**Background**

A garden-equipment brand sells through dealers and has its machines made under contract. Its customers have lawns of up to 2,000 m², often sloping, and don't want to mow. The brand needs a battery robotic lawn mower that lives outdoors all season, finds its own way and returns to the brand's existing dock.

**Goals**

- Cover 2,000 m² within a day, charging included.
- Run 1.4 hours per charge at 18 V and an average of 50 W.
- Cut at least 200 mm wide. The height is set from the mower or a phone, from 30 mm or lower to 90 mm or higher, with the cut level throughout.
- Climb 40% slopes on grass.
- Navigate by satellite, and also follow the boundary wire in older gardens.
- Notice a bump from any side, and notice being lifted.
- Let the owner change blades with a common hand tool.
- Let a dealer take off the outer body without opening the sealed electronics.

**Constraints**

- 30,000 a year.
- At most 850 × 600 × 360 mm and 19 kg. One person carries it.
- IP45, for rain, sun and a garden hose.
- IEC 60335-2-107, including a stop control on top and blades at rest within 2 seconds.
- The dock presses two sprung contacts inward against the flanks of the nose. Their faces are 116 mm apart, 225 mm above the lawn and centred 75 mm behind the mower's foremost point. It supplies 21 V and 2.2 A.
- This is a premium product. Owners expect years of service and a clean finish with no visible screws on top. Cost still matters, but it ranks behind reliability.

**Design reasoning**

**What the lawn asks for**

At 17.2 kg the mower weighs 169 N. On a 40% slope (21.8°) gravity pulls it back with 63 N, and grass resists with about 19 N at a coefficient of 0.12. With the wheel radius of 141 mm, two driven wheels need 82 × 0.141 / 2 = 5.8 Nm each.

Other load cases:
- the whole 169 N on one wheel
- the drives pushing against a tree at peak torque, 2 × 10 / 0.141 = 142 N
- a tip-over, taken as 10 g on everything inside
- a 100 N slap on the stop button

**Two driven wheels and two casters**

Four driven wheels would grip better. Two more gearmotors and driven wheels in place of casters add about 3 kg, which breaks the 19 kg limit, and the front pair would scrub the turf in turns. I drive the two rear wheels, 412 mm apart, steer by their speed difference and let casters carry the nose.

A 200 mm wheel would need less torque. But the motors lie on the axle inside the chassis, so its floor would drop from 100 mm above the lawn to about 60. I keep 282 mm over the lugs.

Each motor gives 55 W at 3,600 rpm, or 0.146 Nm. Through 60:1 at about 75% efficiency that is 6.6 Nm, rated as 6.5. The shaft is 12 mm. With 169 N acting 32 mm outside the outboard bearing, it sees 169 × 32 / 170 = 32 MPa. The caster rod is 10 mm stainless, and 169 N at 42 mm gives 72 MPa.

**Light blades on a disc**

A rigid steel bar of 200 × 40 × 2 mm weighs 125 g and carries about 14 J into a stone at 2,500 rpm. Three pivoting blades, 0.6 mm thick and about 2.5 g each, carry roughly 1 J apiece and fold back. They sweep 239 mm. A free-turning skid plate under the disc keeps grass off the spinning face. Its 13 mm holes pass the 11 mm heads of the blade screws, so it stays on when blades are changed.

**Raising the disc without tilting it**

A single swinging arm of 200 mm would tilt by 8.6° at each end of a 60 mm range, a difference of 30 mm across a 200 mm cut. Instead the motor cup slides on two 8 mm guides, moved by a Tr10×2 screw from 25.4 to 101.6 mm.

The guides stand 102 mm behind the spindle. Taking the carriage at a generous 1.8 kg, each bush row takes 18 × 102 / 28 = 66 N. At a friction of 0.1 that adds 13 N, so lifting takes about 31 N against 100 N rated. The screw's lead angle of 4° makes it self-locking. A 4 W gearmotor at 220 rpm, geared 20 to 36 teeth, moves the cup at 4 mm/s. A rubber bellows seals the cup to the chassis over the whole stroke.

**A body that floats**

A switch behind the front bumper would miss the tail, which swings when the mower turns. So the whole body rides on four sprung posts and can move 10 mm any way before its skirts meet fences on the chassis. Magnets in the body pass over three Hall sensors under the deck. The front posts also rise 6 mm when the nose is lifted, and two more sensors read that through closed well floors. The bumper is a soft skin on a ribbed carrier, meant to pass a low knock on to the posts, which is to be tested.

**One dry chassis**

Separate boxes for each board would multiply seals and connectors. One tub and one lid, closed by the console and the motor cup, hold everything electrical except the potted lamps, the charging strips, the sealed antenna on the lid, and their leads. A 5 mm sponge cord is pressed to 3.4 mm, a squeeze of 32%, by 14 screws. O-rings seal the sockets, main switch, vent and control stems. The membrane vent lets pressure equalise.

The carrying handle is part of the tub, so the posts need not carry the mower. Its bar stands 38 mm from the tub and about 50 mm from the rear panel. When the mower hangs from it, the floating body can sag 10 mm, which leaves 40. A gloved finger takes about 25 mm and a gloved palm about 35; with only 15 mm behind the bar, the mower could slip and fall.

That puts the tail's lower edge 268 mm behind the axle. There the foot of a 40% slope, which starts 27 mm behind the axle, is 0.4 × (268 − 27) = 96 mm up. An edge at 80 mm would strike it, so this one is 107 mm up.

**Energy and coverage**

The pack holds 18 V × 5 Ah = 90 Wh, and a run uses 50 × 1.4 = 70 Wh. Recharging takes 70 / (18 × 2.2) = 1.8 hours. At 0.89 m/s a run sweeps 0.239 × 0.89 × 5,040 = 1,070 m². If half is lost to overlap and turns, four runs and charges cover 2,000 m² in about 13 hours.

**Materials and tools at 30,000 a year**

This volume pays for injection moulds, even for the large body parts.
- **Body panels:** ASA, 4 mm thick, for sunlight. Screws enter from below, and most seams are 0.8 mm.
- **Tub and lid:** PP-GF30, 4.4 mm thick, because it takes up hardly any water and the seal line keeps its shape.
- **Motor cup, flanges and lift frame:** PA6-GF30, for stiffness at the bearings.
- **Drive wheels:** PP-GF30 moulded round a sintered hexagonal hub, with a TPE tyre moulded over.
- **Metal parts:** blades and skid plate are stamped, caster rods bent, and the disc hub turned.

Motors, bearings, lead screw, guides, battery, radar, receiver, antenna and display are bought.

**Leads that move or must come apart**

The cutting motor's lead has a loop beside the lift. Looms run along both sides of the tub in combs. Leads to the lid are long enough to plug with it held 150 mm above the tub. Three M12 sockets in the tub's front wall take the lamps' and charging leads, so the body comes off with the chassis still sealed.

The stop button works two switches in series with a relay coil, and the relay cuts the motor supply.

**Order of building**

The tub gets its stem bearings, vent, switch and sockets, then the wheel drives, the cutting unit with its bellows, the boards and the battery. The lid is built up separately with console, antenna and posts, then screwed down. Disc, skid plate, casters and wheels follow. The finished body snaps onto the four ball studs and its leads are plugged in from below.

**Check against the brief**

- **2,000 m² a day:** met on paper, about 13 of 24 hours before the charge's taper.
- **1.4 hours at 50 W, 18 V:** met, 70 of 90 Wh.
- **Cut width and height:** met, 239 mm and 25.4 to 101.6 mm. Jog wheel and Bluetooth are there to set it; the software isn't yet. Bush play tilts the cut by 0.08 / 28 × 239 = 0.7 mm. The cup's arm gives an estimated 0.035 mm per newton sideways at the blades, to be tested.
- **40% slope:** torque met, 5.8 of 6.5 Nm. Driving onto it isn't: the bumper's edge must rise from 63 mm to above 77. Grip on wet grass with only two driven wheels is to be tested.
- **Satellite and wire:** both receivers are fitted. Accuracy is to be tested.
- **Bump and lift:** bumps on the body are sensed on all sides, and a lift of it at the nose. Knocks on the tyres, which stand out about 15 mm at the rear corners, still need sensing. Lifting by the rear handle doesn't raise the front posts, and the tilt sensor on the main board catches it too late: it must let a 40% slope pass, and at 21.8° the handle, about 520 mm behind the casters, is already 520 × 0.37 = 192 mm up. So noticing a lift at the tail isn't met. Before release the tail needs lift sensing of its own, for the handle and the body, that stops the disc. How rear posts that rise find room beside the main board, and how a pull on the handle is read through the closed tub, has to be worked out; the model doesn't have this sensing yet. Trip forces and tilt are to be tested.
- **Blade change:** met, with a 2.5 mm hexagon key.
- **Body off, chassis closed:** met, four ball studs and three plugs part outside the seal.
- **Size and mass:** met, about 800 × 540 × 320 mm and 17.2 kg. For carrying by one person, the handle has 38 mm for gloved fingers of 25 and at least 40 mm for a palm of 35. The grip is to be tested with gloves.
- **IP45:** to be tested.
- **IEC 60335-2-107:** not met until a lift at the tail is sensed; the rest is to be tested. The disc's inertia is about 0.001 kg m², so braking at 0.22 Nm takes 0.001 × 262 / 0.22 = 1.2 s.
- **Dock contacts:** met as drawn, strips 116 mm apart, 225 mm up and 75 mm back. Their edges are only 4.2 mm high, so docking is to be tested.
- **No visible screws on top:** met, the covers' screws enter from below and the hatches snap in.
- **Years of service:** to be tested, once the push against a tree, the tip-over and the slap have been worked out.
- **Cost:** not costed.

One more weak spot stays open. The stop button's stems need silicone grease to spring back past their O-rings. Before release, springs that return them dry have to be worked out.

design.py (build123d, millimetres) builds the pieces and their assembly, and ends with product, the parts list, where each made piece names the folder of its shop programs. Its other words: bodies: what moves as one, the first standing still; joins: how the copies of a body hold; joints: a tree, each at 0 in the pose drawn; stops: copies that meet at the end of a range; loops: pins that close a linkage; couples: gears, screws, belts and cables; followers: pushed along until they touch; rolls: how it runs on the floor; springs: their two ends; cables: drawn only; order: each copy with the way it comes from, and how far; show: about six seconds of the product at work; along: threaded on before the wire is fixed; yearly: how many are made in a year; spec: the ratings, loads, sizes and flows of such a product; drives: what moves each axis. Part 1 of 4:

FILE: design.py
"""Robotic lawn mower: a sealed chassis on two driven wheels and two casters, a razor disc on a lift, and a floating body."""

import math
from functools import cache
from itertools import accumulate

from build123d import *


# The origin lies on the lawn under the middle of the rear axle; the nose points to -y, +x is the mower's left.
# An outline is a list of corners (u, v) or (u, v, radius). Of a symmetric piece, the left half is given.
SUB = Mode.SUBTRACT
SIDES = (-1, 1)
SIDE_VIEW = Plane.YZ  # u is y, v is z, extruded along x
FRONT_VIEW = Plane.XZ  # u is x, v is z, extruded toward the nose

# Screws in plastic
PILOT, CLEAR, BOSS = 3.3, 4.5, 8.5  # for 4.2 thread-forming screws
SMALL_PILOT, SMALL_CLEAR, SMALL_BOSS = 2.3, 3.2, 6  # for 2.9 thread-forming screws
BOARD = 1.6
GRIP = 0.04  # by which a moulded seat is tighter than its bearing, on the radius
SEAT_6000 = 13 - GRIP  # 10 x 26 x 8 bearing
BOND = 0.05  # glue line
CORD, CORD_DEPTH, CORD_WIDTH, CORD_GAP = 1.5, 1.15, 2.1, 1.25  # O-rings: their cord, their groove in a face, their room round a stem

# Drive wheels, with z outward from the middle of the tread
AXLE_Z, WHEEL_X, WHEEL_TURN = 141, 206, 60
TREAD_R, TREAD_HALF, LUGS, LUG_LENGTH = 134, 27.5, 26, 24
DRUM_R, SHOULDER_Z, SIDEWALL, RING_Z = 130, 27.5, 1.4, 30
WEB_Z, WEB, HUB_FLATS, HUB_LENGTH, HUB_FLANGE = 10, 4, 22, 30, 3.5
SPOKES, LOBE_R, NOTCH_R, RING_WIDTH, PAD_R = 6, 111, 97, 8, 127
RECESS_R, RECESS_LENGTH, RECESS_WIDTH, RECESS_Z, CAP_WALL = 81, 36, 13, 22, 3
MOTOR_SEAT_X, GASKET, FLANGE, FLANGE_EAR_R, FLANGE_NOSE = 150, 1.6, 4, 33, 31
GASKET_SHEET = 2  # squeezed to GASKET by hard stops
FLANGE_EARS = (30, 150, 270)
GEARBOX_D, GEARBOX_LENGTH, MOTOR_LENGTH, GEARBOX_SCREW_R, WHEEL_RATIO = 42, 47, 61, 18, 60
SHAFT_D, SHAFT_FLAT, OUTPUT_BEARING_Z = 12, 5, 19
MOTOR_SOCKET, MOTOR_SOCKET_FROM_END = (16, 8, 8), 7  # sunk in the motor's end cap, so that it passes the tub's bore

# Casters
CASTER_X, CASTER_Y, CASTER_R, CASTER_HALF, TRAIL = 160, -342, 50, 25, 28
CASTER_RIM_R, CASTER_BEARING_X = 41, 8
ROD_D, ROD_BEND, ROD_SIDE, ROD_KNEE_Z, ROD_TOP_Z, ROD_END = 10, 15, 42, 112, 166.5, 15.5
STEM_BEARINGS_Z, COLLAR, COLLAR_D, COLLAR_BORE, ROD_TAP, TYRE_RIB = (135, 159), 8, 14, ROD_D + 0.2, 12, 1.2
ROD_SHORT = 0.5  # the rod ends inside its bearings, so that the screws clamp their inner rings

# Chassis
SPLIT_Z, SHELL, TUB_DRAFT = 182, 4.4, 2
FLOOR_Z, BAY_Z, BAY_Y = 124, 100, -52
DECK_Z, FLOOR_TOP, BAY_TOP = SPLIT_Z + SHELL, FLOOR_Z + SHELL, BAY_Z + SHELL
TUB = [(82, -420, 20), (116, -376, 20), (116, -313, 12), (188, -313, 26), (188, -240, 26), (122, -186, 30), (122, -84, 20), (140, -56, 20), (140, 165, 26)]
RIM, RIM_DEPTH, SEAL_LINE, SEAL_D, GROOVE, TONGUE = 7, 7.5, 1.7, 5, 4.7, 1.3
RIM_SCREWS = [(42, -431), (109, -403), (199, -276), (156, -200), (133, -112), (151, 70), (86, 176)]
DOME_R, DOME_Z, DOME_HOLE_R = 70, 168, 39
CLAMP_SCREW_R, CLAMP_SCREW_COUNT, CLAMP_PLATE, CLAMP_DEPTH, BEAD_R, BEAD_SQUEEZED = 64, 8, 4.4, 10, (58.6, 60.6), 2.4
HANDLE_WIDTH, HANDLE_Y, HANDLE_BAR, HANDLE_TOP, HANDLE_WALL = 120, 207.5, 12, 128, 3.5
HOOD = [(62, -358, 20), (88, -300, 40), (88, 159, 14)]
HOOD_Z, POD_Z, TOWER_Z = 202, 236, 276
POD = [(70, -70, 6), (70, 153, 10)]
POD_OPENING = [(48, 2, 6), (48, 143, 6)]
TOWER = [(58, -252, 48), (58, -48, 14)]
TURRET_AT, TURRET_Z = (117, 64), 236
GROMMET_HOLE = 12
PORT_XS, PORT_Z, PORT_D, PORT_FLANGE, PORT_PLUG = {"right lamp": -62, "charge": 40, "left lamp": 62}, 156, 12, 3, 26  # sockets for the body's leads in the front wall
VENT_AT, VENT_D, SWITCH_AT, SWITCH_D = (-92, 105), 12, (92, 105), 20
LANE_Z, COMB_X, COMB_YS = 170, 99, (-70, -180)  # where the looms run
BATTERY, BATTERY_Y, BATTERY_Z, STRAP_X, STRAP_YS, STRAP_FOOT_Z = (80, 130, 56), 28, 106, 52, (-32, 66), 116
BATTERY_PAD, PAD_SQUEEZED = (70, 15, 3), 2

# Boards and modules
MAIN_BOARD, MAIN_BOARD_Y, MAIN_BOARD_Z, BACKING_XS, FINGER_X = (236, 70), 150, 142, (-38, 2.5, 41), 102
HALL_BOARD = [(-18, -18, 2), (18, -18, 2), (18, 5, 2), (-18, 5, 2)]
HALL_HOLES, HALL_GAP, LIFT_HALL_Z, NOSE_HALL_Y = 14, 4, 134, -385
LOOP_BOARD, LOOP_HOLES, LOOP_Y, LOOP_Z = (130, 32), 40, -382, 134
RADAR, RADAR_Y, RADAR_Z = (44, 5, 30), -409, 146
RECEIVER, RECEIVER_HOLES, RECEIVER_Y, RECEIVER_Z = (90, 50), (80, 40), -305, 190.5
ANTENNA_D, ANTENNA_HOLES, ANTENNA_Y, ANTENNA_Z = 70, 29, -140, 283
COAX_AT = (0, -266)
# Middles of the sockets on each board
MAIN_PLUGS = {"right wheel": (-94, 24), "cutter": (-52, 24), "battery": (-14, 24), "switch": (14, 24), "charge": (58, 26), "left wheel": (94, 24),
              "right bump": (-72, -28), "front": (-24, -28), "receiver": (-4, -28), "console": (13, -28), "height": (32, -28), "home": (47, -28), "right lamp": (58, -28), "left lamp": (67, -28), "left bump": (77, -28)}
LOOP_PLUGS = {"main": (-18, 10), "right lift": (-54, 10), "left lift": (54, 10), "nose": (6, 10), "radar": (22, 10)}
CONSOLE_PLUGS, HALL_PLUG, LAMP_PLUG = {"main": (-39, 5), "display": (0, -53)}, (0, -14.5), (0, 1.5)

# Console
CONSOLE = [(60, -28, 14), (84, 40, 60), (84, 176, 24)]
CONSOLE_Z, CONSOLE_WALL = 249, 2.5
CONSOLE_SEAL = [(-52, -21, 8), (52, -21, 8), (68, 30, 40), (68, 151, 9), (-68, 151, 9), (-68, 30, 40)]
CONSOLE_SCREWS = [(42, -9.5), (56, 50), (56, 132)]
CONSOLE_FOAM, CONSOLE_GAP = 3, 2  # the gasket as cut and as squeezed
DISPLAY_MODULE, DISPLAY_LENS = (69.2, 50, 3.5), (75, 56)  # a 2.8 inch TFT module and its cover lens
DISPLAY_WINDOW = (DISPLAY_MODULE[0] + 0.6, DISPLAY_MODULE[1] + 0.6)
DISPLAY_TAPE, TAPE = (76, 57), 0.5  # a frame of foam tape in a rebate bonds and seals the lens
CONSOLE_BOARD, CONSOLE_BOARD_Y, CONSOLE_BOARD_Z, CONSOLE_HOLES = (90, 116), 81, 222, [(38, 48), (38, 104)]
DISPLAY_Y, LIGHT_BAR, LIGHT_BAR_Y = 12, (40, 5), 45
KNOB_Y, KNOB_D, KNOB_Z, KNOB_TOP, KNOB_FLUTES, PLINTH_D = 75, 38, 259, 276, 12, 50
KNOB_SHAFT, KNOB_FLAT, KNOB_STEM, KNOB_SLEEVE_Z, KNOB_SEAL_Z, KNOB_PUSH = 6, 1.5, 10, 251, 254.5, 0.5
ENCODER_HEIGHT, ENCODER_SHAFT, ENCODER_FLAT = 6.5, 30, 12
STOP, STOP_Y, STOP_TOP, STOP_TRAVEL = (78, 35), 128, 263, 2.5
STOP_STEM_X, STOP_STEM_D, STOP_GUIDE_Z, STOP_SHIM, SOUND_PORT = 24, 7, 236, 0.5, 4

# Cutting unit, with z up from the blades
SPINDLE_Y, CUT_Z, CUT_LOW, CUT_HIGH = -200, 63.5, 25.4, 101.6
BLADE_PIVOT_R, BLADE_WIDTH, BLADE_REACH, BLADE_HEEL, BLADE, BLADE_BEVEL = 92, 18, 27.2, 7.8, 0.6, 1.5  # tips sweep 239
DISC_R, DISC_SEAT_Z, DISC_SCREW_R = 102, 15, 16
SKID_R, SKID_Z, SKID, SKID_SCREW_R, SKID_BEARING_Z = 106, -7.5, 1.5, 19, -4
SPINDLE_D, SPINDLE_SHOULDER, SPINDLE_TAP, SET_SCREW_Z, HUB_TOP = 8, 12, 14, 23.5, 30
GUARD_Z, CUP_Z, CUP_TOP, CUP_R, CUP_WALL = 29, 32.7, 157, 36, 3
ARM_FOOT, ARM_TOP, ARM_RIB = 147.7, 168.8, 4.2  # the arm's ribs fill the room between the dome at the lowest cut and the lid at the highest
HOME_AT, HOME_BOARD_Z = (26, 17.5), 7  # home sensor of the lift, from the middle of its bridge
CUTTER_D, CUTTER_LENGTH, CUTTER_SCREW_R, CUTTER_SEAL = 57, 56, 19, 48
SQUEEZED, FOLDS, FOLD_R = 1.2, 4, (41.5, 57)  # bellows
LIFT_Y, GUIDE_X, GUIDE_D, BUSH_R, BUSH, SLEEVE_Z, LEAD, SCREW_D = -98, 34, 8, 5, 6, 123, 2, 10
NUT_Z, NUT_FLANGE, NUT_HOLES = SLEEVE_Z + 4, 3, 12.5
LIFT_PLATE_Z, LIFT_PLATE, LIFT_SCREWS = 141, 3, [(53, -104), (30, -63)]
GEAR_TEETH, PINION_TEETH, MODULE, GEAR_Z, GEAR_WIDTH, PINION_LENGTH = 36, 20, 1, 131, 6, 9.5
JOURNAL, LIFT_SHAFT = (6, 2.2), (4, 1.5)  # diameter and flat of the lead screw's end and of the motor's shaft
LIFT_MOTOR_Y, LIFT_MOTOR_HOLES = LIFT_Y + MODULE * (GEAR_TEETH + PINION_TEETH) / 2, 8.5
LOW_STOP_Z, BRIDGE_Z = CUT_LOW + SLEEVE_Z, CUT_HIGH + CUP_TOP

# Body posts, with z up from the seat on the chassis
FRONT_POST, REAR_POST = (150, -275, 162), (114, 124, DECK_Z)
POST_SCREWS, SPRING_Z, SPRING_LENGTH, SPRING_D, SPRING_WIRE = 20, 5, 36.5, 13, 2.5
COLLAR_SCREWS, COLLAR_R, COLLAR_Z, BOOT_LIP = 22.5, 13, DECK_Z - FRONT_POST[2], 1  # the front posts hang in collars that shut their wells at the deck
BALL_D, BALL_Z, SOCKET_D, SOCKET_BELOW, SOCKET_ABOVE = 13, 58.5, 17.6, 5, 8.2
PLUNGER_D, PLUNGER_STEP, PLUNGER_FOOT, POST_LIFT = 14, -9, -21, 6
FLOAT, SKIRT_R, SKIRT_Z, FENCE_Z = 10, 18.5, 50, 58  # the body moves so far until its skirts meet the fences on the lid
FENCE_R, POST_PIVOT_Z = SKIRT_R + FLOAT + 0.12, SPRING_Z + SPRING_LENGTH / 2
POST_TILT = math.degrees(math.asin(FLOAT / (BALL_Z - POST_PIVOT_Z)))

# Body
WALL, BUMPER_WALL, BUMPER_SKIN, GAP, SEAM_DRAFT, LUG, LUG_WIDTH, SKY = 4, 6, 2, 0.8, 0.6, 3, 14, 340
# A sculpted surface is a fan of ribs from the middle plane outward: (blend into its neighbours, [(x, y, z, blend along it), ...]) from the hem up.
SKIN = (
    (1.0, ((0, -505, 30), (0, -501, 110, 9), (0, -498, 135, 9), (0, -494, 164, 7), (0, -470, 194, 22), (0, -412, 227, 50), (0, -334, 244, 20), (0, -266, 294, 14), (0, -240, 294, 9), (0, -222, 295, 9), (0, -200, 296))),
    (1.0, ((58, -501, 30), (57, -497, 110, 9), (56, -494, 135, 9), (55, -490, 164, 7), (50, -467, 193, 22), (42, -410, 226, 50), (34, -334, 246, 20), (25, -266, 295, 14), (20, -240, 294, 9), (14, -221, 295, 9), (6, -199, 296))),
    (1.0, ((117, -490, 30), (114, -484, 110, 9), (113, -481, 135, 9), (111, -476, 164, 7), (102, -454, 191, 22), (86, -402, 223, 50), (71, -330, 246, 20), (50, -263, 294, 14), (36, -236, 293, 9), (25, -217, 295, 9), (11, -196, 296))),
    (1.0, ((178, -468, 30), (173, -463, 110, 9), (171, -460, 135, 9), (169, -455, 165, 7), (156, -433, 192, 22), (124, -382, 224, 50), (90, -313, 243, 20), (63, -250, 293, 14), (43, -226, 293, 9), (30, -208, 295, 9), (14, -190, 296))),
    (1.0, ((238, -439, 30), (231, -433, 110, 9), (229, -431, 135, 9), (224, -425, 166, 7), (206, -405, 194, 22), (156, -358, 227, 50), (101, -292, 240, 20), (68, -234, 294, 14), (47, -212, 294, 9), (32, -196, 296, 9), (16, -181, 297))),
    (1.0, ((268, -392, 30), (261, -389, 110, 9), (258, -388, 135, 9), (251, -385, 170, 7), (229, -368, 199, 22), (172, -326, 233, 45), (112, -270, 239, 20), (72, -216, 295, 14), (50, -196, 295, 9), (34, -183, 296, 9), (17, -171, 297))),
    (1.0, ((271, -325, 30), (264, -325, 115, 9), (262, -325, 138, 9), (258, -325, 177, 7), (232, -318, 204, 22), (175, -284, 238, 35), (122, -246, 238, 20), (76, -198, 295, 14), (53, -180, 296, 9), (36, -170, 297, 9), (18, -160, 298))),
    (0.9, ((272, -258, 30), (265, -260, 118, 8), (261, -260, 130, 8), (258, -260, 183, 7), (228, -263, 207, 20), (172, -241, 239, 22), (131, -218, 237, 20), (79, -180, 295, 14), (56, -164, 297, 9), (37, -156, 298, 9), (18, -148, 298))),
    (0.7, ((269, -205, 30), (261, -222, 123, 8), (235, -223, 138, 8), (226, -225, 185, 7), (201, -220, 204, 20), (166, -205, 227, 20), (135, -190, 239, 18), (81, -160, 296, 14), (58, -148, 297, 9), (38, -142, 299, 9), (18, -136, 299))),
    (0.4, ((264, -165, 30), (259, -190, 128, 8), (202, -194, 158, 8), (190, -196, 185, 7), (171, -183, 202, 18), (156, -171, 225, 18), (133, -160, 252, 18), (85, -140, 297, 14), (61, -130, 298, 9), (39, -126, 300, 9), (17, -122, 300))),
    (0.4, ((254, -131, 30), (245, -165, 126, 8), (197, -167, 152, 8), (189, -163, 191, 7), (171, -154, 214, 14), (151, -144, 245, 14), (131, -132, 272, 10), (87, -118, 299, 14), (64, -110, 300, 9), (40, -106, 302, 9), (12, -104, 302))),
    (0.3, ((255, -100, 30), (251, -110, 128, 8), (249, -108, 165, 8), (243, -91, 262, 7), (226, -89, 281, 10), (182, -88, 300, 12), (134, -100, 268, 10), (88, -92, 300, 14), (60, -82, 302, 9), (34, -80, 304, 9), (-2, -80, 304))),
    (0.6, ((256, -62, 30), (252, -64, 128, 8), (250, -66, 180, 8), (247, -66, 286, 7), (242, -61, 306, 9), (194, -62, 314, 12), (134, -64, 271, 10), (89, -62, 301, 14), (56, -50, 305, 9), (28, -47, 306, 9), (-6, -47, 307))),
    (0.6, ((256, -20, 30), (252, -20, 128, 8), (250, -20, 190, 8), (246, -20, 288, 7), (242, -20, 306, 9), (194, -20, 315, 12), (134, -20, 274, 10), (91, -20, 300, 14), (68, -22, 300, 9), (44, -18, 263, 8), (-6, -17, 261))),
    (0.5, ((255, 55, 30), (251, 55, 128, 8), (249, 55, 190, 8), (244, 58, 286, 7), (240, 58, 306, 9), (190, 63, 318, 12), (136, 55, 275, 12), (98, 55, 291, 14), (81, 56, 294, 9), (62, 55, 260, 8), (8, 50, 258))),
    (0.9, ((232, 108, 30), (229, 108, 128, 8), (227, 108, 188, 8), (223, 107, 250, 7), (217, 113, 271, 12), (181, 125, 292, 16), (137, 119, 271, 16), (109, 115, 280, 14), (93, 113, 280, 9), (78, 108, 257, 8), (24, 92, 255))),
    (0.9, ((190, 150, 30), (200, 157, 128, 8), (205, 158, 180, 8), (203, 157, 204, 7), (199, 163, 222, 14), (170, 173, 253, 18), (136, 170, 260, 16), (106, 164, 265, 16), (82, 161, 268, 9), (67, 152, 256, 7), (24, 118, 254))),
    (0.9, ((151, 216, 30), (167, 219, 128, 8), (175, 223, 168, 14), (172, 221, 194, 14), (165, 220, 207, 14), (145, 216, 229, 18), (120, 207, 244, 16), (93, 193, 257, 16), (66, 176, 266, 9), (56, 163, 256, 7), (18, 128, 254))),
    (1.0, ((85, 258, 30), (95, 268, 120, 8), (100, 284, 162, 14), (99, 281, 194, 14), (95, 277, 210, 14), (84, 261, 228, 18), (68, 238, 243, 16), (52, 210, 256, 16), (36, 179, 267, 9), (30, 166, 256, 7), (10, 132, 254))),
    (1.0, ((0, 259, 30), (0, 271, 120, 8), (0, 288, 162, 14), (0, 286, 194, 14), (0, 281, 210, 14), (0, 264, 229, 18), (0, 239, 243, 16), (0, 212, 257, 16), (0, 180, 266, 9), (0, 167, 256, 7), (0, 133, 254))),
)
BUMPER = (
    (1.0, ((0, -516, 52), (0, -515, 80, 9), (0, -511, 105, 4), (0, -498, 124, 4), (0, -495, 150))),
    (0.6, ((62, -512, 52), (61, -511, 80, 9), (60, -507, 105, 4), (53, -495, 124, 4), (52, -492, 150))),
    (0.6, ((112, -500, 52), (111, -499, 80, 9), (108, -494, 128, 4), (97, -483, 145, 4), (96, -480, 162))),
    (1.0, ((182, -478, 52), (181, -476, 80, 9), (178, -471, 129, 4), (170, -459, 146, 4), (168, -456, 162))),
    (1.0, ((244, -444, 52), (242, -442, 80, 9), (238, -438, 129, 4), (228, -429, 146, 4), (225, -426, 162))),
    (1.0, ((269, -392, 52), (267, -391, 80, 9), (261, -389, 129, 4), (256, -387, 146, 4), (253, -386, 162))),
    (1.0, ((269, -325, 52), (267, -325, 80, 9), (263, -325, 129, 4), (261, -325, 146, 4), (259, -325, 162))),
    (0.3, ((270, -270, 52), (268, -270, 80, 9), (263, -270, 129, 4), (261, -270, 146, 4), (259, -270, 162))),
)
NOSE = (
    (1.0, ((0, -499, 112), (0, -493, 162, 5), (0, -488, 170, 5), (0, -486, 189, 4), (0, -479, 196, 4), (0, -470, 226, 10), (0, -420, 233, 20), (0, -372, 237, 20), (0, -332, 246))),
    (1.0, ((8, -499, 112), (8, -493, 162, 5), (8, -488, 170, 5), (8, -486, 189, 4), (8, -479, 196, 4), (9, -470, 226, 10), (9, -420, 233, 20), (8, -372, 237, 20), (7, -332, 246))),
    (1.0, ((16, -498.5, 112), (16, -492.5, 162, 5), (16, -487.5, 170, 5), (16, -485.5, 189, 4), (16, -478.5, 196, 4), (18, -469.5, 226, 10), (18, -420, 233, 20), (16, -372, 237, 20), (14, -332, 246))),
    (0.6, ((24, -498, 112), (24, -492, 162, 5), (24, -487, 170, 5), (24, -485, 189, 4), (24, -478, 196, 4), (26, -469, 226, 10), (26, -420, 233, 20), (24, -372, 237, 20), (22, -332, 246))),
    (0.6, ((34, -497, 112), (34, -491, 162, 5), (33, -487, 170, 5), (31, -484, 189, 4), (31, -483, 196, 4), (33, -476, 226, 10), (34, -420, 233, 20), (34, -372, 237, 20), (33, -332, 246))),
    (0.9, ((50, -496, 112), (49, -489, 162, 5), (48, -485, 170, 5), (46, -482, 189, 4), (46, -481, 196, 4), (44, -475, 225, 10), (47, -420, 232, 20), (47, -372, 236, 20), (46, -332, 246))),
    (0.8, ((60, -495, 112), (59, -487, 162, 5), (58, -482, 171, 5), (57, -474, 180, 4), (57, -469, 185, 4), (57, -457, 196, 10), (58, -420, 217, 20), (57, -372, 235, 20), (56, -332, 246))),
    (1.0, ((80, -491, 112), (80, -483, 162, 5), (80, -478, 170, 5), (80, -471, 178, 4), (80, -465, 184, 4), (80, -453, 195, 10), (80, -418, 215, 20), (80, -372, 232, 20), (80, -332, 243))),
    (0.3, ((122, -480, 112), (122, -472, 162, 5), (122, -467, 170, 5), (122, -460, 177, 4), (122, -454, 183, 4), (122, -443, 192, 10), (122, -412, 209, 20), (122, -370, 225, 20), (122, -332, 234))),
)
HUMP = (
    (1.0, ((0, -264, 293), (0, -224, 296, 9), (0, -202, 315, 10), (0, -135, 321, 50), (0, -82, 318, 14), (0, -58, 305, 9), (0, -36, 303))),
    (1.0, ((16, -264, 293), (16, -224, 296, 9), (15, -202, 314, 10), (20, -135, 320, 50), (24, -82, 317, 14), (26, -58, 305, 9), (26, -36, 303))),
    (0.6, ((30, -264, 293), (30, -222, 295, 9), (28, -200, 313, 10), (38, -135, 318, 50), (46, -84, 316, 14), (48, -58, 304, 9), (50, -36, 303))),
    (0.5, ((44, -264, 292), (44, -222, 294, 9), (46, -200, 295, 10), (56, -135, 299, 50), (64, -84, 302, 14), (66, -58, 303, 9), (68, -36, 302))),
    (0.3, ((92, -264, 290), (92, -222, 292, 9), (92, -200, 293, 10), (92, -135, 296, 50), (92, -84, 299, 14), (92, -58, 301, 9), (92, -36, 301))),
)
# Seams in plan
OPENING = [(-20, -53), (46, -50, 14), (72, -67), (86, 52, 14), (112, 52, 10), (120, -60, 999), (121, -134, 20), (143, -160, 200), (184, -194, 200), (228, -227, 90),
           (254, -262, 70), (252, -352, 200), (234, -404, 80), (190, -438, 200), (131, -462), (112, -490), (-20, -510)]
COVER_TRIM, COVER_TRIM_Z = [(180, -293), (260, -293), (260, -196), (180, -196)], 177  # takes the feather edge off the inside of the cover
HUMP_SEAM = [(-30, -40), (72, -40), (58, -150, 999), (44, -249, 16), (-30, -251)]
NOSE_SEAM = [(-30, -342), (63, -347, 12), (83, -405, 400), (94, -452, 99), (101, -476), (101, -530), (-30, -530)]
LAMP_SEAM = [(262, -345), (236, -362, 6), (222, -399, 70), (184, -428, 200), (140, -448, 6), (130, -466), (150, -500), (280, -420)]
WELL = [(-20, 166), (60, 165, 10), (76, 106, 40), (47, -7, 20), (-20, -10)]
HATCH = [(231, 58, 6), (186, 61, 20), (174, 47, 6), (178, -25, 6), (192, -35, 20), (233, -21, 6)]
NAME_PLATE = [(-20, -281), (46, -278, 6), (58, -315, 7), (-20, -319)]
CONTACT_PAD = [(44, -413), (65, -411, 2), (59, -474, 4), (44, -470)]
# Seams from the side and from the front
TAIL_Z, BUMPER_Z, TOOTH_Z, ARCH_X = 188, 145, 162, 165
ARCH = [(145, 10), (146, 80), (154, 135, 200), (155, 188, 8), (112, 247, 200), (70, 290, 45), (-60, 291, 50), (-90, 266, 200), (-157, 196, 14), (-160, 150, 20), (-163, 127, 8), (-134, 74, 200), (-119, 42), (-119, 10)]
HEM = [(-100, 0), (-100, 41), (-255, 50, 200), (-329, 63), (-385, BUMPER_Z + GAP, 14), (-540, BUMPER_Z + GAP), (-540, 0)]
TAIL_HEM = [(120, 93), (300, 110), (300, TAIL_Z), (120, TAIL_Z)]  # rises to clear the foot of a 40% slope
BUMPER_HEM_Z, LIP_PROUD = 63, 1
BUMPER_LIP = [(-406, 55), (-424, 80, 6), (-540, 80), (-540, 55)]
CHIN = [(-20, 124), (52, 124, 8), (91, BUMPER_Z + GAP, 8), (130, BUMPER_Z + GAP), (130, SKY), (-20, SKY)]
RADAR_WINDOW = [(-20, 128), (28, 128, 5), (33, 161, 5), (-20, 161)]
# Fixings: (x, y, z of the lug's top, where the lug hangs from)
COVER_MOUNTS = [(102, 30, 274, (118, 30)), (108, -100, 268, (124, -100)), (232, -275, 168, (266, -275)), (237, -335, 170, (266, -335))]
HUMP_MOUNTS = [(46, -92, 292, (72, -92)), (22, -194, 288, (56, -194))]
BRIDGE_MOUNT, NOSE_MOUNT, CHIN_MOUNT = (0, -62, 290, (0, -47)), (52, -366, 218, (74, -366)), (86, -464, BUMPER_Z, (91, -480))
BUMPER_MOUNTS = [(x, y, BUMPER_Z, to) for x, y, to in ((231, -398, (240, -404)), (187, -434, (192, -444)), (124, -460, (127, -470)))]
BUMPER_FLANGE = [(78, -481), (78, -455, 5), (120, -450), (180, -424), (222, -386, 5), (256, -386), (244, -412), (226, -432), (170, -461), (100, -483)]
TAIL_MOUNTS = [(36, 248), (136, 212)]
TIE, TIE_Y = [(71.4, 310), (71.7, 296), (88, 292), (119.9, 271), (120, 290), (128, 290), (127, 258), (85, 283), (67, 286), (66, 310)], -58
LAMP_SHELF, LAMP_SHELF_Z = [(112, -490), (112, -453, 5), (150, -437), (208, -402), (228, -388, 5), (266, -392), (240, -455)], 158
LAMP_RELIEF = [(111.3, -472.4), (127.2, -466.7), (129, -463), (111.3, -463)]  # takes the overhang off the shelf's inner end
LAMP_AT, LAMP_TURN, LAMP_PITCH = (186.5, -428), 31.5, 67
# The lamp's housing, with x along the lamp and y inward
LAMP_FLOOR = [(-40, -4, 2), (0, -6.5, 99), (42, -2, 30), (72, 20), (72, 35), (45, 15, 20), (30, 13), (-58, 13), (-58, 5), (-40, 5)]
LAMP_BACK = [(72, 32.6), (72, 35), (45, 15, 20), (30, 13), (-58, 13), (-58, 11), (30, 11), (45.8, 13.2, 22)]
LAMP_BOARD, LAMP_BOARD_Y, LAMP_BOARD_Z, LAMP_WALL, LAMP_TOP, POTTING = (50, 9), 6, 169, 1.6, 178, 3
LAMP_LEDS, LAMP_RESISTOR = [(x, -1.9) for x in (-20, -7, 7, 20)], (-8.5, 2)  # on the lamp board
LENS_GATE = (147, -450, LAMP_SHELF_Z + 0.6)  # tip of the pin that the lens is filled through
HATCH_FLOOR_Z, HATCH_PINS, HOOK_WIDTH, HOOK, BARB, CATCH_PLAY = 295, [(190, -18), (186, 44), (222, 18)], 10, 1.5, 0.6, 0.1
CONTACT_AT, CONTACT_SLOPE, CONTACT_LENGTH, CONTACT_WIDTH, CONTACT, CONTACT_PINS = (38, -441, 223.5), 6, 40, 19.5, 0.5, 13
CONTACT_RIM = 4.2
CONTACT_TAB_X, CONTACT_TAB, TAB_WIDTH, CONTACT_EDGE_X, NOTCH_X, NOTCH_WIDTH = 1.2, 14, 4.8, 3, 4.8, 2.6
MAGNET_D, MAGNET, MAGNET_GAP = 6, 3, 4


# ---------------------------------------------------------------- outlines and features
def polar(r, angle, *radius):
    return (r * math.cos(math.radians(angle)), r * math.sin(math.radians(angle)), *radius)


def rect(width, length, radius=None, x=0, y=0):
    return [(x + u * width / 2, y + v * length / 2, *([radius] if radius else [])) for u, v in ((-1, -1), (1, -1), (1, 1), (-1, 1))]


def paired(half):
    """The corners or places of the left half, followed by those of the right."""
    return [*half, *((-p[0], *p[1:]) for p in reversed(half))]


def grown(corners, by):
    """An outline moved outward."""
    points = [Vector(c[0], c[1]) for c in corners]
    turn = math.copysign(1, sum(a.cross(b).Z for a, b in zip(points, points[1:] + points[:1])))
    moved = []
    for k, corner in enumerate(corners):
        a, b = (points[k] - points[k - 1]).normalized(), (points[(k + 1) % len(points)] - points[k]).normalized()
        p = points[k] + Vector(a.Y + b.Y, -a.X - b.X) * (turn * by / (1 + a.dot(b)))
        moved.append((p.X, p.Y, *(max(r + by * math.copysign(1, turn * a.cross(b).Z), 0.3) for r in corner[2:])))
    return moved


def outline(corners):
    """A closed wire of lines and tangent arcs."""
    points, bends = [Vector(c[0], c[1]) for c in corners], []
    for k, (p, corner) in enumerate(zip(points, corners)):
        a, b = points[k - 1] - p, points[(k + 1) % len(points)] - p
        half = math.radians(a.get_angle(b)) / 2
        if len(corner) < 3:
            bends.append([p])
            continue
        reach = min(corner[2] / math.tan(half), 0.48 * a.length, 0.48 * b.length)
        a, b, radius = a.normalized(), b.normalized(), reach * math.tan(half)
        bends.append([p + a * reach, p + (a + b).normalized() * (radius / math.sin(half) - radius), p + b * reach])
    return Wire([edge for k, bend in enumerate(bends) for edge in (Edge.make_line(bends[k - 1][-1], bend[0]), *([Edge.make_three_point_arc(*bend)] if bend[1:] else []))])


def profile(corners):
    """The (radius, z) section of a round piece, to be revolved about z."""
    return Plane.XZ * Face(outline(corners))


class Prism(BasePartObject):
    """An outline extruded from z0 to z1, narrowing on the way by the draft angle."""

    def __init__(self, corners, z0, z1, draft=0, on=Plane.XY, mode=Mode.ADD):
        foot = on.offset(z0) * outline(corners)
        if draft:
            solid = Solid.make_loft([foot, on.offset(z1) * outline(grown(corners, -abs(z1 - z0) * math.tan(math.radians(draft))))], ruled=True)
        else:
            solid = Solid.extrude(Face(foot), on.z_dir * (z1 - z0))
        super().__init__(solid, mode=mode)


class Peg(BasePartObject):
    """A round of diameter d at z0 that runs to z1, narrowing on the way by the draft angle."""

    def __init__(self, d, z0, z1, draft=0, on=Plane.XY, mode=Mode.ADD):
        foot, height = Plane(on.offset(z0).origin, on.x_dir, on.z_dir * math.copysign(1, z1 - z0)), abs(z1 - z0)
        solid = Solid.make_cone(d / 2, d / 2 - height * math.tan(math.radians(draft)), height, foot) if draft else Solid.make_cylinder(d / 2, height, foot)
        super().__init__(solid, mode=mode)


class Bore(BasePartObject):
    """A stepped bore through (radius, z) points."""

    def __init__(self, steps, mode=SUB):
        super().__init__(Solid.revolve(profile([(0, steps[0][1]), *steps, (0, steps[-1][1])]), 360, Axis.Z), mode=mode)


def on_circle(r, angles):
    return Locations(*(polar(r, a) for a in angles))


def screw_boss(tip, root, floor, small=False):
    """A drafted boss with its pilot hole, from the tip down to the floor."""
    Peg(SMALL_BOSS if small else BOSS, tip, root, -0.7)
    Peg(SMALL_PILOT if small else PILOT, tip, floor, 0.55, mode=SUB)


def seal_groove(bore, z, way):
    """The groove for an O-ring in the face at z; way points into the piece."""
    r = (bore + CORD) / 2
    return Solid.revolve(profile(rect(CORD_WIDTH, CORD_DEPTH, x=r, y=z + way * CORD_DEPTH / 2)), 360, Axis.Z)


def flatted(d, flat, z0, z1):
    """A shaft, or its bore, with one flat on the +x side."""
    with BuildPart() as shaft:
        Peg(d, z0, z1)
        Prism(rect(d, d, x=flat + d / 2), z0, z1, mode=SUB)
    return shaft.part


def hook(a, b, catch_z, top):
    """A snap leg just inside the middle of the edge from a to b, with its barb outward under catch_z."""
    along = (Vector(b[:2]) - Vector(a[:2])).normalized()
    across = Plane(origin=(Vector(a[:2]) + Vector(b[:2])) / 2, x_dir=(along.Y, -along.X, 0), z_dir=-along)
    root, lean = catch_z - CATCH_PLAY, (top - catch_z + CATCH_PLAY) * math.tan(math.radians(SEAM_DRAFT))
    section = [(-HOOK - 2 * lean, top), (-HOOK, catch_z - 4), (-0.5, catch_z - 4), (BARB + GAP / 2, catch_z - 0.9), (BARB + GAP / 2, root), (0, root), (-lean, top)]
    with BuildPart() as leg:
        Prism(section, -HOOK_WIDTH, HOOK_WIDTH, on=across)
        Prism(rect(10, HOOK_WIDTH), catch_z - 5, top + 1, -SEAM_DRAFT, on=Plane(across.origin, across.x_dir, (0, 0, 1)), mode=Mode.INTERSECT)
    return leg.part


def hook_slot(a, b):
    """The plan of the slot that such a leg passes through."""
    along, middle = (Vector(b[:2]) - Vector(a[:2])).normalized(), (Vector(a[:2]) + Vector(b[:2])) / 2
    return [tuple(middle + along * (u * (HOOK_WIDTH / 2 + 0.6)) + Vector(along.Y, -along.X) * v)[:2] for u, v in ((-1, -HOOK - 1.5), (1, -HOOK - 1.5), (1, GAP / 2), (-1, GAP / 2))]


# ---------------------------------------------------------------- sculpted surfaces
def faired(points, run, blends, spots):
    """Points at the spots along a polyline whose corners are eased over the blend lengths."""
    ways = [[(q - p) / (t - s) for p, q in zip(a, b)] for a, b, s, t in zip(points, points[1:], run, run[1:])]
    faired_points = []
    for s in spots:
        ramps = [(k, max(s - run[k], 0) + blends[k] * max(1 - abs(s - run[k]) / blends[k], 0) ** 3 / 6) for k in range(1, len(ways))]
        faired_points.append([points[0][i] + ways[0][i] * (s - run[0]) + sum((ways[k][i] - ways[k - 1][i]) * ramp for k, ramp in ramps) for i in range(3)])
    return faired_points


def rib(row):
    points, blends = [p[:3] for p in row], [p[3] if p[3:] else 99 for p in row]
    run = [0, *accumulate(math.dist(a, b) for a, b in zip(points, points[1:]))]
    spots = [s for a, b, p, q in zip(run, run[1:], blends, blends[1:]) for s in (a, a + min(0.8 * p, (b - a) / 4), (a + b) / 2, b - min(0.8 * q, (b - a) / 4))]
    return faired(points, run, blends, [*spots, run[-1]])


@cache
def net(ribs):
    """Poles of the surface and their inward normals, four sections to a rib. It meets the planes of its first and last rib squarely."""
    def beyond(row, end):
        axis = 0 if len({p[0] for p in end}) == 1 else 1
        return [[2 * end[0][i] - v if i == axis else v for i, v in enumerate(p)] for p in row]

    first, last, rows = ribs[0][1], ribs[-1][1], [rib(row) for _, row in ribs]
    lines = zip(beyond(rows[1], first), *rows, beyond(rows[-2], last))
    spots = [k / 4 for k in range(4 * len(ribs) - 3)]
    rows = list(zip(*(faired(line, range(-1, len(ribs) + 1), [1, *(blend for blend, _ in ribs), 1], spots) for line in lines)))
    rows = [[Vector(*p) for p in row] for row in (beyond(rows[1], first), *rows, beyond(rows[-2], last))]
    sections = []
    for before, row, after in zip(rows, rows[1:], rows[2:]):
        steps = [(b - a).normalized() for a, b in zip(row, row[1:])]
        sections.append([(p, (up + on).cross(b - a).normalized()) for a, p, b, up, on in zip(before, row, after, steps[:1] + steps, steps + steps[-1:])])
    return sections


def curve(poles):
    return Edge.make_bspline(poles, [0, 0, 0, *range(len(poles) - 2), *[len(poles) - 3] * 3], 3)


@cache
def wall(ribs, outer=0, inner=WALL):
    """The shell between two depths under a surface."""
    sections = []
    for row in net(ribs):
        a, b = ([p + normal * depth for p, normal in row] for depth in (outer, inner))
        sections.append(Wire([curve(a), Edge.make_line(a[-1], b[-1]), curve(b[::-1]), Edge.make_line(b[0], a[0])]))
    return Solid.make_loft(sections)


@cache
def room(ribs, depth=WALL / 2):
    """All that lies under the middle of that shell; it trims bosses and lugs."""
    sections = []
    for row in net(ribs):
        a = [p + normal * depth for p, normal in row]
        corners = [a[-1], Vector(a[-1].X, a[-1].Y, 0), Vector(a[0].X, a[0].Y, 0), a[0]]
        sections.append(Wire([curve(a), *(Edge.make_line(p, q) for p, q in zip(corners, corners[1:]))]))
    return Solid.make_loft(sections)


def whole(half):
    """A left half and its mirror image as one solid."""
    faces = [f for f in half.faces() if not (f.geom_type == GeomType.PLANE and abs(f.center().X) < 0.001 and abs(f.normal_at().X) > 0.999)]
    return Solid(Shell(faces + [f.mirror(Plane.YZ) for f in faces]))


def lug_plan(x, y, _, anchor):
    middle, anchor = Vector(x, y), Vector(anchor)
    way = (anchor - middle).normalized() * (LUG_WIDTH / 2)
    side = Vector(-way.Y, way.X)
    return [(*tuple(middle - way + side)[:2], 6), (*tuple(middle - way - side)[:2], 6), tuple(anchor - side)[:2], tuple(anchor + side)[:2]]


def lug(mount, seam):
    """A screw lug that hangs under a cover's edge and reaches across the seam."""
    x, y, z, _ = mount
    with BuildPart() as part:
        Prism(lug_plan(*mount), z - LUG, z + 40, -1)
        Prism(grown(seam, -GAP / 2), z, SKY, -SEAM_DRAFT, mode=SUB)
        with Locations((x, y)):
            Peg(CLEAR, z - LUG, z, mode=SUB)
    return part.part


def gussets(mount):
    """Two ribs under a lug that hangs from the side wall."""
    x, y, z, (wall_x, _) = mount
    with BuildPart() as ribs:
        for side in SIDES:
            Prism(rect(60, 2.2, x=x + 20, y=y + side * 5.6), z - LUG + 0.5, z - LUG - 17, 0.7)
        Prism([(x + 1, z), (x + 1, z - LUG - 1), (wall_x, z - LUG - 16), (wall_x, z)], -y - LUG_WIDTH, -y + LUG_WIDTH, on=FRONT_VIEW, mode=Mode.INTERSECT)
    return ribs.part


def hanging_bosses(places, small=False):
    for x, y, z, *_ in places:
        with Locations((x, y)):
            screw_boss(z, z + 64, z + (24 if small else 35), small)


def socket_boss(post):
    """The tube that takes a post's rubber socket, in a skirt that meets the lid's fence."""
    x, y, ball = post[0], post[1], post[2] + BALL_Z
    with Locations((x, y)):
        Peg(2 * SKIRT_R, post[2] + SKIRT_Z, ball + 45, -0.7)
        Peg(2 * SKIRT_R - 4, post[2] + SKIRT_Z, ball + 45, 0.7, mode=SUB)
        Peg(SOCKET_D + 4, ball - SOCKET_BELOW, ball + 45, -0.7)
        Peg(SOCKET_D + 0.1, ball - SOCKET_BELOW, ball + SOCKET_ABOVE, SEAM_DRAFT, mode=SUB)
        Peg(SOCKET_D - 3, ball, ball + 45, 0.7, mode=SUB)


def magnet_peg(x, y, z):
    """The tube that holds a collision magnet over its sensor."""
    with Locations((x, y)):
        Peg(MAGNET_D + 3, z, z + 55, -0.7)
        Peg(MAGNET_D + 2 * BOND, z, z + MAGNET, mode=SUB)
        Peg(MAGNET_D - 1, z, z + 55, 0.5, mode=SUB)


# ---------------------------------------------------------------- body
RIGHT_SIDE = rect(100, 1200, x=-50)
TAIL_CUT = [(130, 0), (130, TAIL_Z + GAP), (300, TAIL_Z + GAP), (300, 0)]
PRY_NOTCH, PRY_NOTCH_Z = rect(8, 16, 1, x=233, y=7), 303.5
HATCH_EDGES = [(HATCH[0], HATCH[1]), (HATCH[4], HATCH[5])]
LAMP_SCREWS = [(LAMP_AT[0] + u, LAMP_AT[1] + v) for u, v in (polar(side * LAMP_PITCH / 2, LAMP_TURN) for side in SIDES)]
CONTACT_SEAT = Pos(CONTACT_AT) * Rot(CONTACT_SLOPE, 0, 0)


def opening(gap=0):
    """The seam round the top cover. Its two edges lean alike, so that the gap stays even."""
    return Prism(grown(OPENING, -gap), TOOTH_Z + gap, SKY, -SEAM_DRAFT, mode=Mode.PRIVATE)


def hatch_outline():
    return Prism(HATCH, HATCH_FLOOR_Z - LUG - CATCH_PLAY, SKY, SEAM_DRAFT, mode=Mode.PRIVATE)


def lens_outline():
    with BuildPart() as seam:
        Prism(LAMP_SEAM, TOOTH_Z + GAP, 220, SEAM_DRAFT)
        Prism(grown(OPENING, -GAP), TOOTH_Z + GAP, 220, SEAM_DRAFT, mode=Mode.INTERSECT)
    return seam.part

@cache
def frame_half():
    with BuildPart() as fittings:
        Prism(LAMP_SHELF, LAMP_SHELF_Z - LUG, LAMP_SHELF_Z + 25, -1)
        Prism(grown(OPENING, 2.4), LAMP_SHELF_Z - LUG, SKY, -1, mode=Mode.INTERSECT)
        Prism(grown(OPENING, -GAP / 2), LAMP_SHELF_Z, SKY, -SEAM_DRAFT, mode=SUB)
        with Locations(*(m[:2] for m in BUMPER_MOUNTS)):
            screw_boss(BUMPER_Z, LAMP_SHELF_Z - 1, LAMP_SHELF_Z)
        with Locations(*LAMP_SCREWS):
            Peg(SMALL_CLEAR, BUMPER_Z, LAMP_SHELF_Z, mode=SUB)
        add([lug(mount, grown(OPENING, (mount[2] - TOOTH_Z) * math.tan(math.radians(SEAM_DRAFT)))) for mount in (*COVER_MOUNTS, BRIDGE_MOUNT)])
        add([gussets(mount) for mount in COVER_MOUNTS[2:]])
        with Locations(*TAIL_MOUNTS):
            Peg(BOSS, TAIL_Z, SKY, -SEAM_DRAFT)
            Bore([(2.5, TAIL_Z), (2.3, TAIL_Z + 19), (PILOT / 2, TAIL_Z + 19), (PILOT / 2 - 0.35, TAIL_Z + 53)])
        with BuildPart():  # tie under the top cover, from the console's surround to the fender
            Prism(TIE, -TIE_Y - 3, -TIE_Y + 3, on=FRONT_VIEW)
            Prism(rect(300, 3.6, y=TIE_Y), 255, SKY, -SEAM_DRAFT, mode=Mode.INTERSECT)
        socket_boss(REAR_POST)
        magnet_peg(*TURRET_AT, TURRET_Z + MAGNET_GAP)
        Prism(grown(HATCH, 3), HATCH_FLOOR_Z - LUG, SKY, -1)
        add(room(SKIN), mode=Mode.INTERSECT)
    with BuildPart() as half:
        add(wall(SKIN))
        add(opening(), mode=SUB)
        Prism(WELL, CONSOLE_Z - 10, SKY, mode=SUB)
        Prism(ARCH, ARCH_X, 300, on=SIDE_VIEW, mode=SUB)
        Prism(HEM, -20, 300, on=SIDE_VIEW, mode=SUB)
        Prism(TAIL_CUT, -20, 300, on=SIDE_VIEW, mode=SUB)
        Prism(grown(NOSE_SEAM, GAP), 100, SKY, mode=SUB)
        Prism(LAMP_RELIEF, LAMP_SHELF_Z - 1, TOOTH_Z + 1, -SEAM_DRAFT, mode=SUB)
        add(fittings.part)
        Prism(RIGHT_SIDE, 0, SKY, mode=SUB)
        Prism(grown(HATCH, GAP / 2), HATCH_FLOOR_Z, SKY, -SEAM_DRAFT, mode=SUB)
        for edge in HATCH_EDGES:
            Prism(hook_slot(*edge), HATCH_FLOOR_Z - LUG - 1, HATCH_FLOOR_Z, mode=SUB)
        Prism(PRY_NOTCH, PRY_NOTCH_Z, SKY, mode=SUB)
    return half.part


def make_body_frame():
    return whole(frame_half())


@cache
def cover_half():
    with BuildPart() as fittings:
        hanging_bosses(COVER_MOUNTS)
        add([lug(mount, grown(HUMP_SEAM, GAP)) for mount in HUMP_MOUNTS])
        add(lug(NOSE_MOUNT, grown(NOSE_SEAM, GAP)))
        socket_boss(FRONT_POST)
        add(room(SKIN), mode=Mode.INTERSECT)
    with BuildPart() as half:
        add(wall(SKIN))
        add(opening(GAP), mode=Mode.INTERSECT)
        for seam in (HUMP_SEAM, NOSE_SEAM, LAMP_SEAM):
            Prism(grown(seam, GAP), 100, SKY, mode=SUB)
        Prism(COVER_TRIM, TOOTH_Z, COVER_TRIM_Z, 1, mode=SUB)
        add(fittings.part)
    return half.part


def make_top_cover():
    return whole(cover_half())


@cache
def hump_half():
    with BuildPart() as fittings:
        hanging_bosses([*HUMP_MOUNTS, BRIDGE_MOUNT])
        add(room(HUMP), mode=Mode.INTERSECT)
    with BuildPart() as half:
        add(wall(HUMP))
        Prism(HUMP_SEAM, 250, SKY, mode=Mode.INTERSECT)
        add(opening(GAP), mode=Mode.INTERSECT)
        add(fittings.part)
    return half.part


def make_hump_cover():
    return whole(hump_half())


def radar_opening():
    return Prism(grown(RADAR_WINDOW, -3), 486, 506, -25, on=FRONT_VIEW, mode=Mode.PRIVATE)


def contact_pocket():
    return CONTACT_SEAT * Prism(rect(30, CONTACT_LENGTH + 9, x=15), 0, 30, -CONTACT_SLOPE - 1, mode=Mode.PRIVATE)


@cache
def nose_half():
    with BuildPart() as pad:
        add(wall(NOSE, -0.8, 1))
        Prism(CONTACT_PAD, 150, SKY, mode=Mode.INTERSECT)
    with BuildPart() as fittings:
        hanging_bosses([NOSE_MOUNT, CHIN_MOUNT])
        magnet_peg(0, NOSE_HALL_Y, DECK_Z + MAGNET_GAP)
        with Locations(CONTACT_SEAT):
            Prism(rect(21, CONTACT_LENGTH + 12, 2, x=8.5, y=0.5), -3.5, 20, -CONTACT_SLOPE - 1)
        add(room(NOSE), mode=Mode.INTERSECT)
    with BuildPart() as half:
        add(wall(NOSE))
        Prism(NOSE_SEAM, 100, SKY, mode=Mode.INTERSECT)
        Prism(CHIN, 300, 540, on=FRONT_VIEW, mode=Mode.INTERSECT)
        add(radar_opening(), mode=SUB)
        add(pad.part)
        add(fittings.part)
        add(contact_pocket(), mode=SUB)
        with Locations(*((CONTACT_AT[0] + 3.5, CONTACT_AT[1] + side * CONTACT_PINS) for side in SIDES)):
            Peg(3.4, CONTACT_AT[2] - 9, SKY, mode=SUB)
        Prism(rect(2.4, 10.5, x=CONTACT_AT[0] + 1.5, y=CONTACT_AT[1]), CONTACT_AT[2] - 9, SKY, mode=SUB)
    return half.part


def make_nose_panel():
    return whole(nose_half())


@cache
def window_half():
    with BuildPart() as half:
        add(wall(NOSE, WALL + 0.05, WALL + 1.6))
        Prism(grown(RADAR_WINDOW, 1.5), 470, 510, on=FRONT_VIEW, mode=Mode.INTERSECT)
    return half.part


def make_radar_window():
    return whole(window_half())


@cache
def plate_half():
    with BuildPart() as half:
        add(wall(SKIN, -1.3, -0.1))
        Prism(NAME_PLATE, 230, SKY, mode=Mode.INTERSECT)
    return half.part


def make_name_plate():
    return whole(plate_half())


BUMPER_SIDE = [(-329 - GAP, BUMPER_HEM_Z), (-385 - GAP, BUMPER_Z, 13), (-540, BUMPER_Z), (-540, BUMPER_HEM_Z)]


def bumper_outline():
    Prism(BUMPER_SIDE, -20, 300, on=SIDE_VIEW, mode=Mode.INTERSECT)
    Prism(grown(CHIN, GAP), 460, 540, on=FRONT_VIEW, mode=SUB)


@cache
def bumper_half():
    """The soft skin, which is moulded onto the carrier."""
    with BuildPart() as lip:
        add(wall(BUMPER, -LIP_PROUD, 1))
        Prism(BUMPER_LIP, -20, 300, on=SIDE_VIEW, mode=Mode.INTERSECT)
    with BuildPart() as half:
        add(wall(BUMPER, 0, BUMPER_SKIN))
        add(lip.part)
        bumper_outline()
    return half.part


def make_bumper():
    return whole(bumper_half())


def behind_bumper(depth):
    """All that lies more than so deep under the bumper's face."""
    return room(tuple((blend, (*row[:-1], (*row[-1], 4), (row[-1][0] / 10, -270 + (row[-1][1] + 270) / 10, row[-1][2] + 5))) for blend, row in BUMPER), depth)


@cache
def carrier_half(depth=BUMPER_SKIN):
    """The bumper's stiff back: a wall, a flange for the screws, and a pair of ribs at each screw."""
    with BuildPart() as fittings:
        for x, y, _, anchor in (*BUMPER_MOUNTS, CHIN_MOUNT):
            with BuildPart():
                with Locations(Pos(x, y) * Rot(0, 0, math.degrees(math.atan2(anchor[1] - y, anchor[0] - x)))):
                    for side in SIDES:
                        Prism(rect(70, 3, x=28, y=side * 6.5), BUMPER_Z - 1, BUMPER_Z - 61, 0.6)
                    Prism([(-6, BUMPER_Z), (-6, BUMPER_Z - 6), (50, BUMPER_Z - 85), (50, BUMPER_Z)], -10, 10, on=FRONT_VIEW, mode=Mode.INTERSECT)
        Prism(BUMPER_FLANGE, BUMPER_Z - LUG, BUMPER_Z)
        with Locations(*(m[:2] for m in (*BUMPER_MOUNTS, CHIN_MOUNT))):
            Peg(CLEAR, BUMPER_Z - LUG, BUMPER_Z, mode=SUB)
        add(behind_bumper(BUMPER_WALL - 1.5), mode=Mode.INTERSECT)
    with BuildPart() as half:
        add(wall(BUMPER, depth, BUMPER_WALL))
        add(fittings.part)
        bumper_outline()
    return half.part


def make_bumper_carrier():
    return whole(carrier_half())


@cache
def tail_half():
    with BuildPart() as fittings:
        for x, y in TAIL_MOUNTS:
            Prism(rect(LUG_WIDTH, LUG - 0.12, x=x, y=TAIL_Z - LUG / 2), 6 - y, -44 - y, -0.55, on=FRONT_VIEW)
            Prism(rect(CLEAR, 20, 2, x=x, y=y + CLEAR / 2 - 10), TAIL_Z - LUG - 1, TAIL_Z + 1, mode=SUB)
        add(room(SKIN), mode=Mode.INTERSECT)
    with BuildPart() as half:
        add(wall(SKIN))
        Prism(TAIL_HEM, -20, 300, on=SIDE_VIEW, mode=Mode.INTERSECT)
        Prism(ARCH, ARCH_X, 300, on=SIDE_VIEW, mode=SUB)
        add(fittings.part)
    return half.part


def make_rear_panel():
    return whole(tail_half())


@cache
def make_left_hatch():
    with BuildPart() as fittings:
        add([hook(*edge, HATCH_FLOOR_Z - LUG, SKY) for edge in HATCH_EDGES])
        with Locations(*HATCH_PINS):
            Peg(3, HATCH_FLOOR_Z, 320, -0.7)
        add(room(SKIN), mode=Mode.INTERSECT)
    with BuildPart() as hatch:
        add(wall(SKIN))
        add(hatch_outline(), mode=Mode.INTERSECT)
        add(fittings.part)
    return hatch.part


def make_right_hatch():
    return mirror(make_left_hatch(), Plane.YZ)


@cache
def make_left_lens():
    with BuildPart() as fittings:
        hanging_bosses([(x, y, LAMP_SHELF_Z + LAMP_WALL) for x, y in LAMP_SCREWS], small=True)
        with Locations(LENS_GATE):
            Peg(2.4, 0, 40, -1)
        add(room(SKIN), mode=Mode.INTERSECT)
    with BuildPart() as lens:
        add(wall(SKIN))
        add(lens_outline(), mode=Mode.INTERSECT)
        add(fittings.part)
    return lens.part


def make_right_lens():
    return mirror(make_left_lens(), Plane.YZ)


LAMP_SEAT, LAMP_POCKET = LAMP_BOARD_Z - LAMP_SHELF_Z, grown(rect(*LAMP_BOARD, 1, y=LAMP_BOARD_Y), 0.4)


def lamp_trough(depth):
    """The raised seat of the lamp board, or the room under it. Its rim ends under the LEDs."""
    return Prism(grown(LAMP_POCKET, LAMP_WALL - depth), LAMP_SEAT + (-depth if depth else BOARD), 0, -0.7, mode=Mode.PRIVATE)


@cache
def make_left_lamp_housing():
    """A white reflector behind the lens. The board is potted in its trough, level with the lens; z rises from the shelf."""
    with BuildPart() as housing:
        Prism(LAMP_FLOOR, 0, LAMP_WALL)
        Prism(LAMP_BACK, LAMP_WALL, LAMP_TOP - LAMP_SHELF_Z, 0.6)
        add(lamp_trough(0))
        add(lamp_trough(LAMP_WALL), mode=SUB)
        Prism(LAMP_POCKET, LAMP_SEAT, LAMP_TOP - LAMP_SHELF_Z, -0.7, mode=SUB)
        with Locations(*paired([(LAMP_PITCH / 2, 0)])):
            Peg(SMALL_CLEAR, 0, LAMP_WALL, mode=SUB)
    return housing.part


def make_right_lamp_housing():
    return mirror(make_left_lamp_housing(), Plane.YZ)


def make_contact_holder():
    """The wing that pins a charging strip to the nose; x runs outward from the seat's inner edge."""
    half = CONTACT_LENGTH / 2 + 4
    with BuildPart() as holder:
        Prism([(0.2, -half), (CONTACT_WIDTH - 1.2, -half, 3), (CONTACT_WIDTH - 1.2, half, 3), (0.2, half)], 0, 7, 2)
        Prism([(7, 7), (CONTACT_WIDTH, 3.4), (CONTACT_WIDTH, 7)], -half, half, on=FRONT_VIEW, mode=SUB)
        Prism(rect(2 * CONTACT_WIDTH, CONTACT_LENGTH + 0.4), 0, CONTACT, mode=SUB)
        with BuildPart(mode=SUB):
            Prism(rect(14, CONTACT_LENGTH + 3, 1, x=9.2), 0, 4.8, 2)
            Prism([(6.5, 4.8), (CONTACT_WIDTH, 1.1), (CONTACT_WIDTH, 4.8)], -half, half, on=FRONT_VIEW, mode=SUB)
        with Locations(*((3.5, side * CONTACT_PINS) for side in SIDES)):
            Peg(4.4, CONTACT, 6, -1)
            Peg(2.4, CONTACT, -4.5)
    return holder.part


def make_charging_strip():
    """Its turned-up edge meets the dock's spring; the tab is a 4.8 x 0.5 blade terminal."""
    r, x, w, t = 2 * CONTACT, CONTACT_TAB_X, CONTACT_WIDTH, CONTACT
    with BuildPart() as strip:
        section = [(x, -CONTACT_TAB), (x, t, r + t), (w, t, r), (w, CONTACT_RIM), (w + t, CONTACT_RIM), (w + t, 0, r + t), (x + t, 0, r), (x + t, -CONTACT_TAB)]
        Prism(section, -CONTACT_LENGTH / 2, CONTACT_LENGTH / 2, on=FRONT_VIEW)
        for side in SIDES:
            Prism(rect(2 * CONTACT_EDGE_X, CONTACT_LENGTH, y=side * (CONTACT_LENGTH + TAB_WIDTH) / 2), -CONTACT_TAB, 1, mode=SUB)
            Prism(rect(2 * NOTCH_X, NOTCH_WIDTH, y=side * CONTACT_PINS), -1, 1, mode=SUB)
    return strip.part


# ---------------------------------------------------------------- chassis
MOTOR_SEATS = [Plane(origin=(side * MOTOR_SEAT_X, 0, AXLE_Z), x_dir=(0, side, 0), z_dir=(side, 0, 0)) for side in SIDES]
HALL_PLACES = [
    *(Pos(side * FRONT_POST[0], FRONT_POST[1], LIFT_HALL_Z) * Rot(0, 0, -side * 90) for side in SIDES),
    *(Pos(side * TURRET_AT[0], TURRET_AT[1], TURRET_Z - SHELL - HALL_GAP - BOARD) * Rot(0, 0, -side * 90) for side in SIDES),
    Pos(0, NOSE_HALL_Y, SPLIT_Z - HALL_GAP - BOARD) * Rot(0, 0, 180),
    Pos(HOME_AT[0], LIFT_Y + HOME_AT[1], BRIDGE_Z + HOME_BOARD_Z) * Rot(0, 0, 180),
]
HALL_SCREWS = [[place * Pos(side * HALL_HOLES, 0, 0) for side in SIDES] for place in HALL_PLACES]
CLAMP_ANGLES = [360 / CLAMP_SCREW_COUNT * (k + 0.5) for k in range(CLAMP_SCREW_COUNT)]
CLAMP_SCREWS = [(u, v + SPINDLE_Y) for u, v in (polar(CLAMP_SCREW_R, a) for a in CLAMP_ANGLES)]
FRONT_WALL_Y = TUB[0][1] + (SPLIT_Z - PORT_Z) * math.tan(math.radians(TUB_DRAFT))
PORTS = {name: Pos(x, FRONT_WALL_Y, PORT_Z) * Rot(TUB_DRAFT - 90, 0, 0) for name, x in PORT_XS.items()}  # z runs inward, square to the wall
HANDLE_PARTING = HANDLE_TOP - 4
HANDLE_SIDE = [(TUB[-1][1] - 10, BAY_Z), (TUB[-1][1] - 10, SPLIT_Z - 1), (TUB[-1][1] + RIM - 1, SPLIT_Z - 1), (HANDLE_Y - HANDLE_BAR / 2 - 1, HANDLE_PARTING), (HANDLE_Y + HANDLE_BAR, HANDLE_PARTING), (HANDLE_Y + HANDLE_BAR, BAY_Z)]
STRAP_SCREWS = paired([(STRAP_X, y) for y in STRAP_YS])
RECEIVER_SCREWS = rect(*RECEIVER_HOLES, y=RECEIVER_Y)
ANTENNA_SCREWS = paired([(ANTENNA_HOLES, ANTENNA_Y)])
POST_SEATS = [(side * post[0], *post[1:]) for post in (REAR_POST, FRONT_POST) for side in SIDES]
POST_FIXINGS = [(x, y + side * reach, DECK_Z) for (x, y, _), reach in zip(POST_SEATS, (POST_SCREWS, POST_SCREWS, COLLAR_SCREWS, COLLAR_SCREWS)) for side in SIDES]


def spot(place):
    return (place.position.X, place.position.Y)


@cache
def tub_form(depth):
    """The tub's outside, or the surface that lies so deep within its wall."""
    with BuildPart() as form:
        Prism(grown(paired(TUB), -depth), SPLIT_Z, BAY_Z + depth, TUB_DRAFT)
        Prism([(-450, FLOOR_Z + depth), (BAY_Y + depth, FLOOR_Z + depth, 3 + depth), (BAY_Y + depth + 6, BAY_Z - 1 + depth), (-450, BAY_Z - 1 + depth)], -220, 220, on=SIDE_VIEW, mode=SUB)
        with Locations((0, SPINDLE_Y)):
            Peg(2 * (DOME_R + depth), DOME_Z + depth, FLOOR_Z - 1, -TUB_DRAFT, mode=SUB)
    return form.part
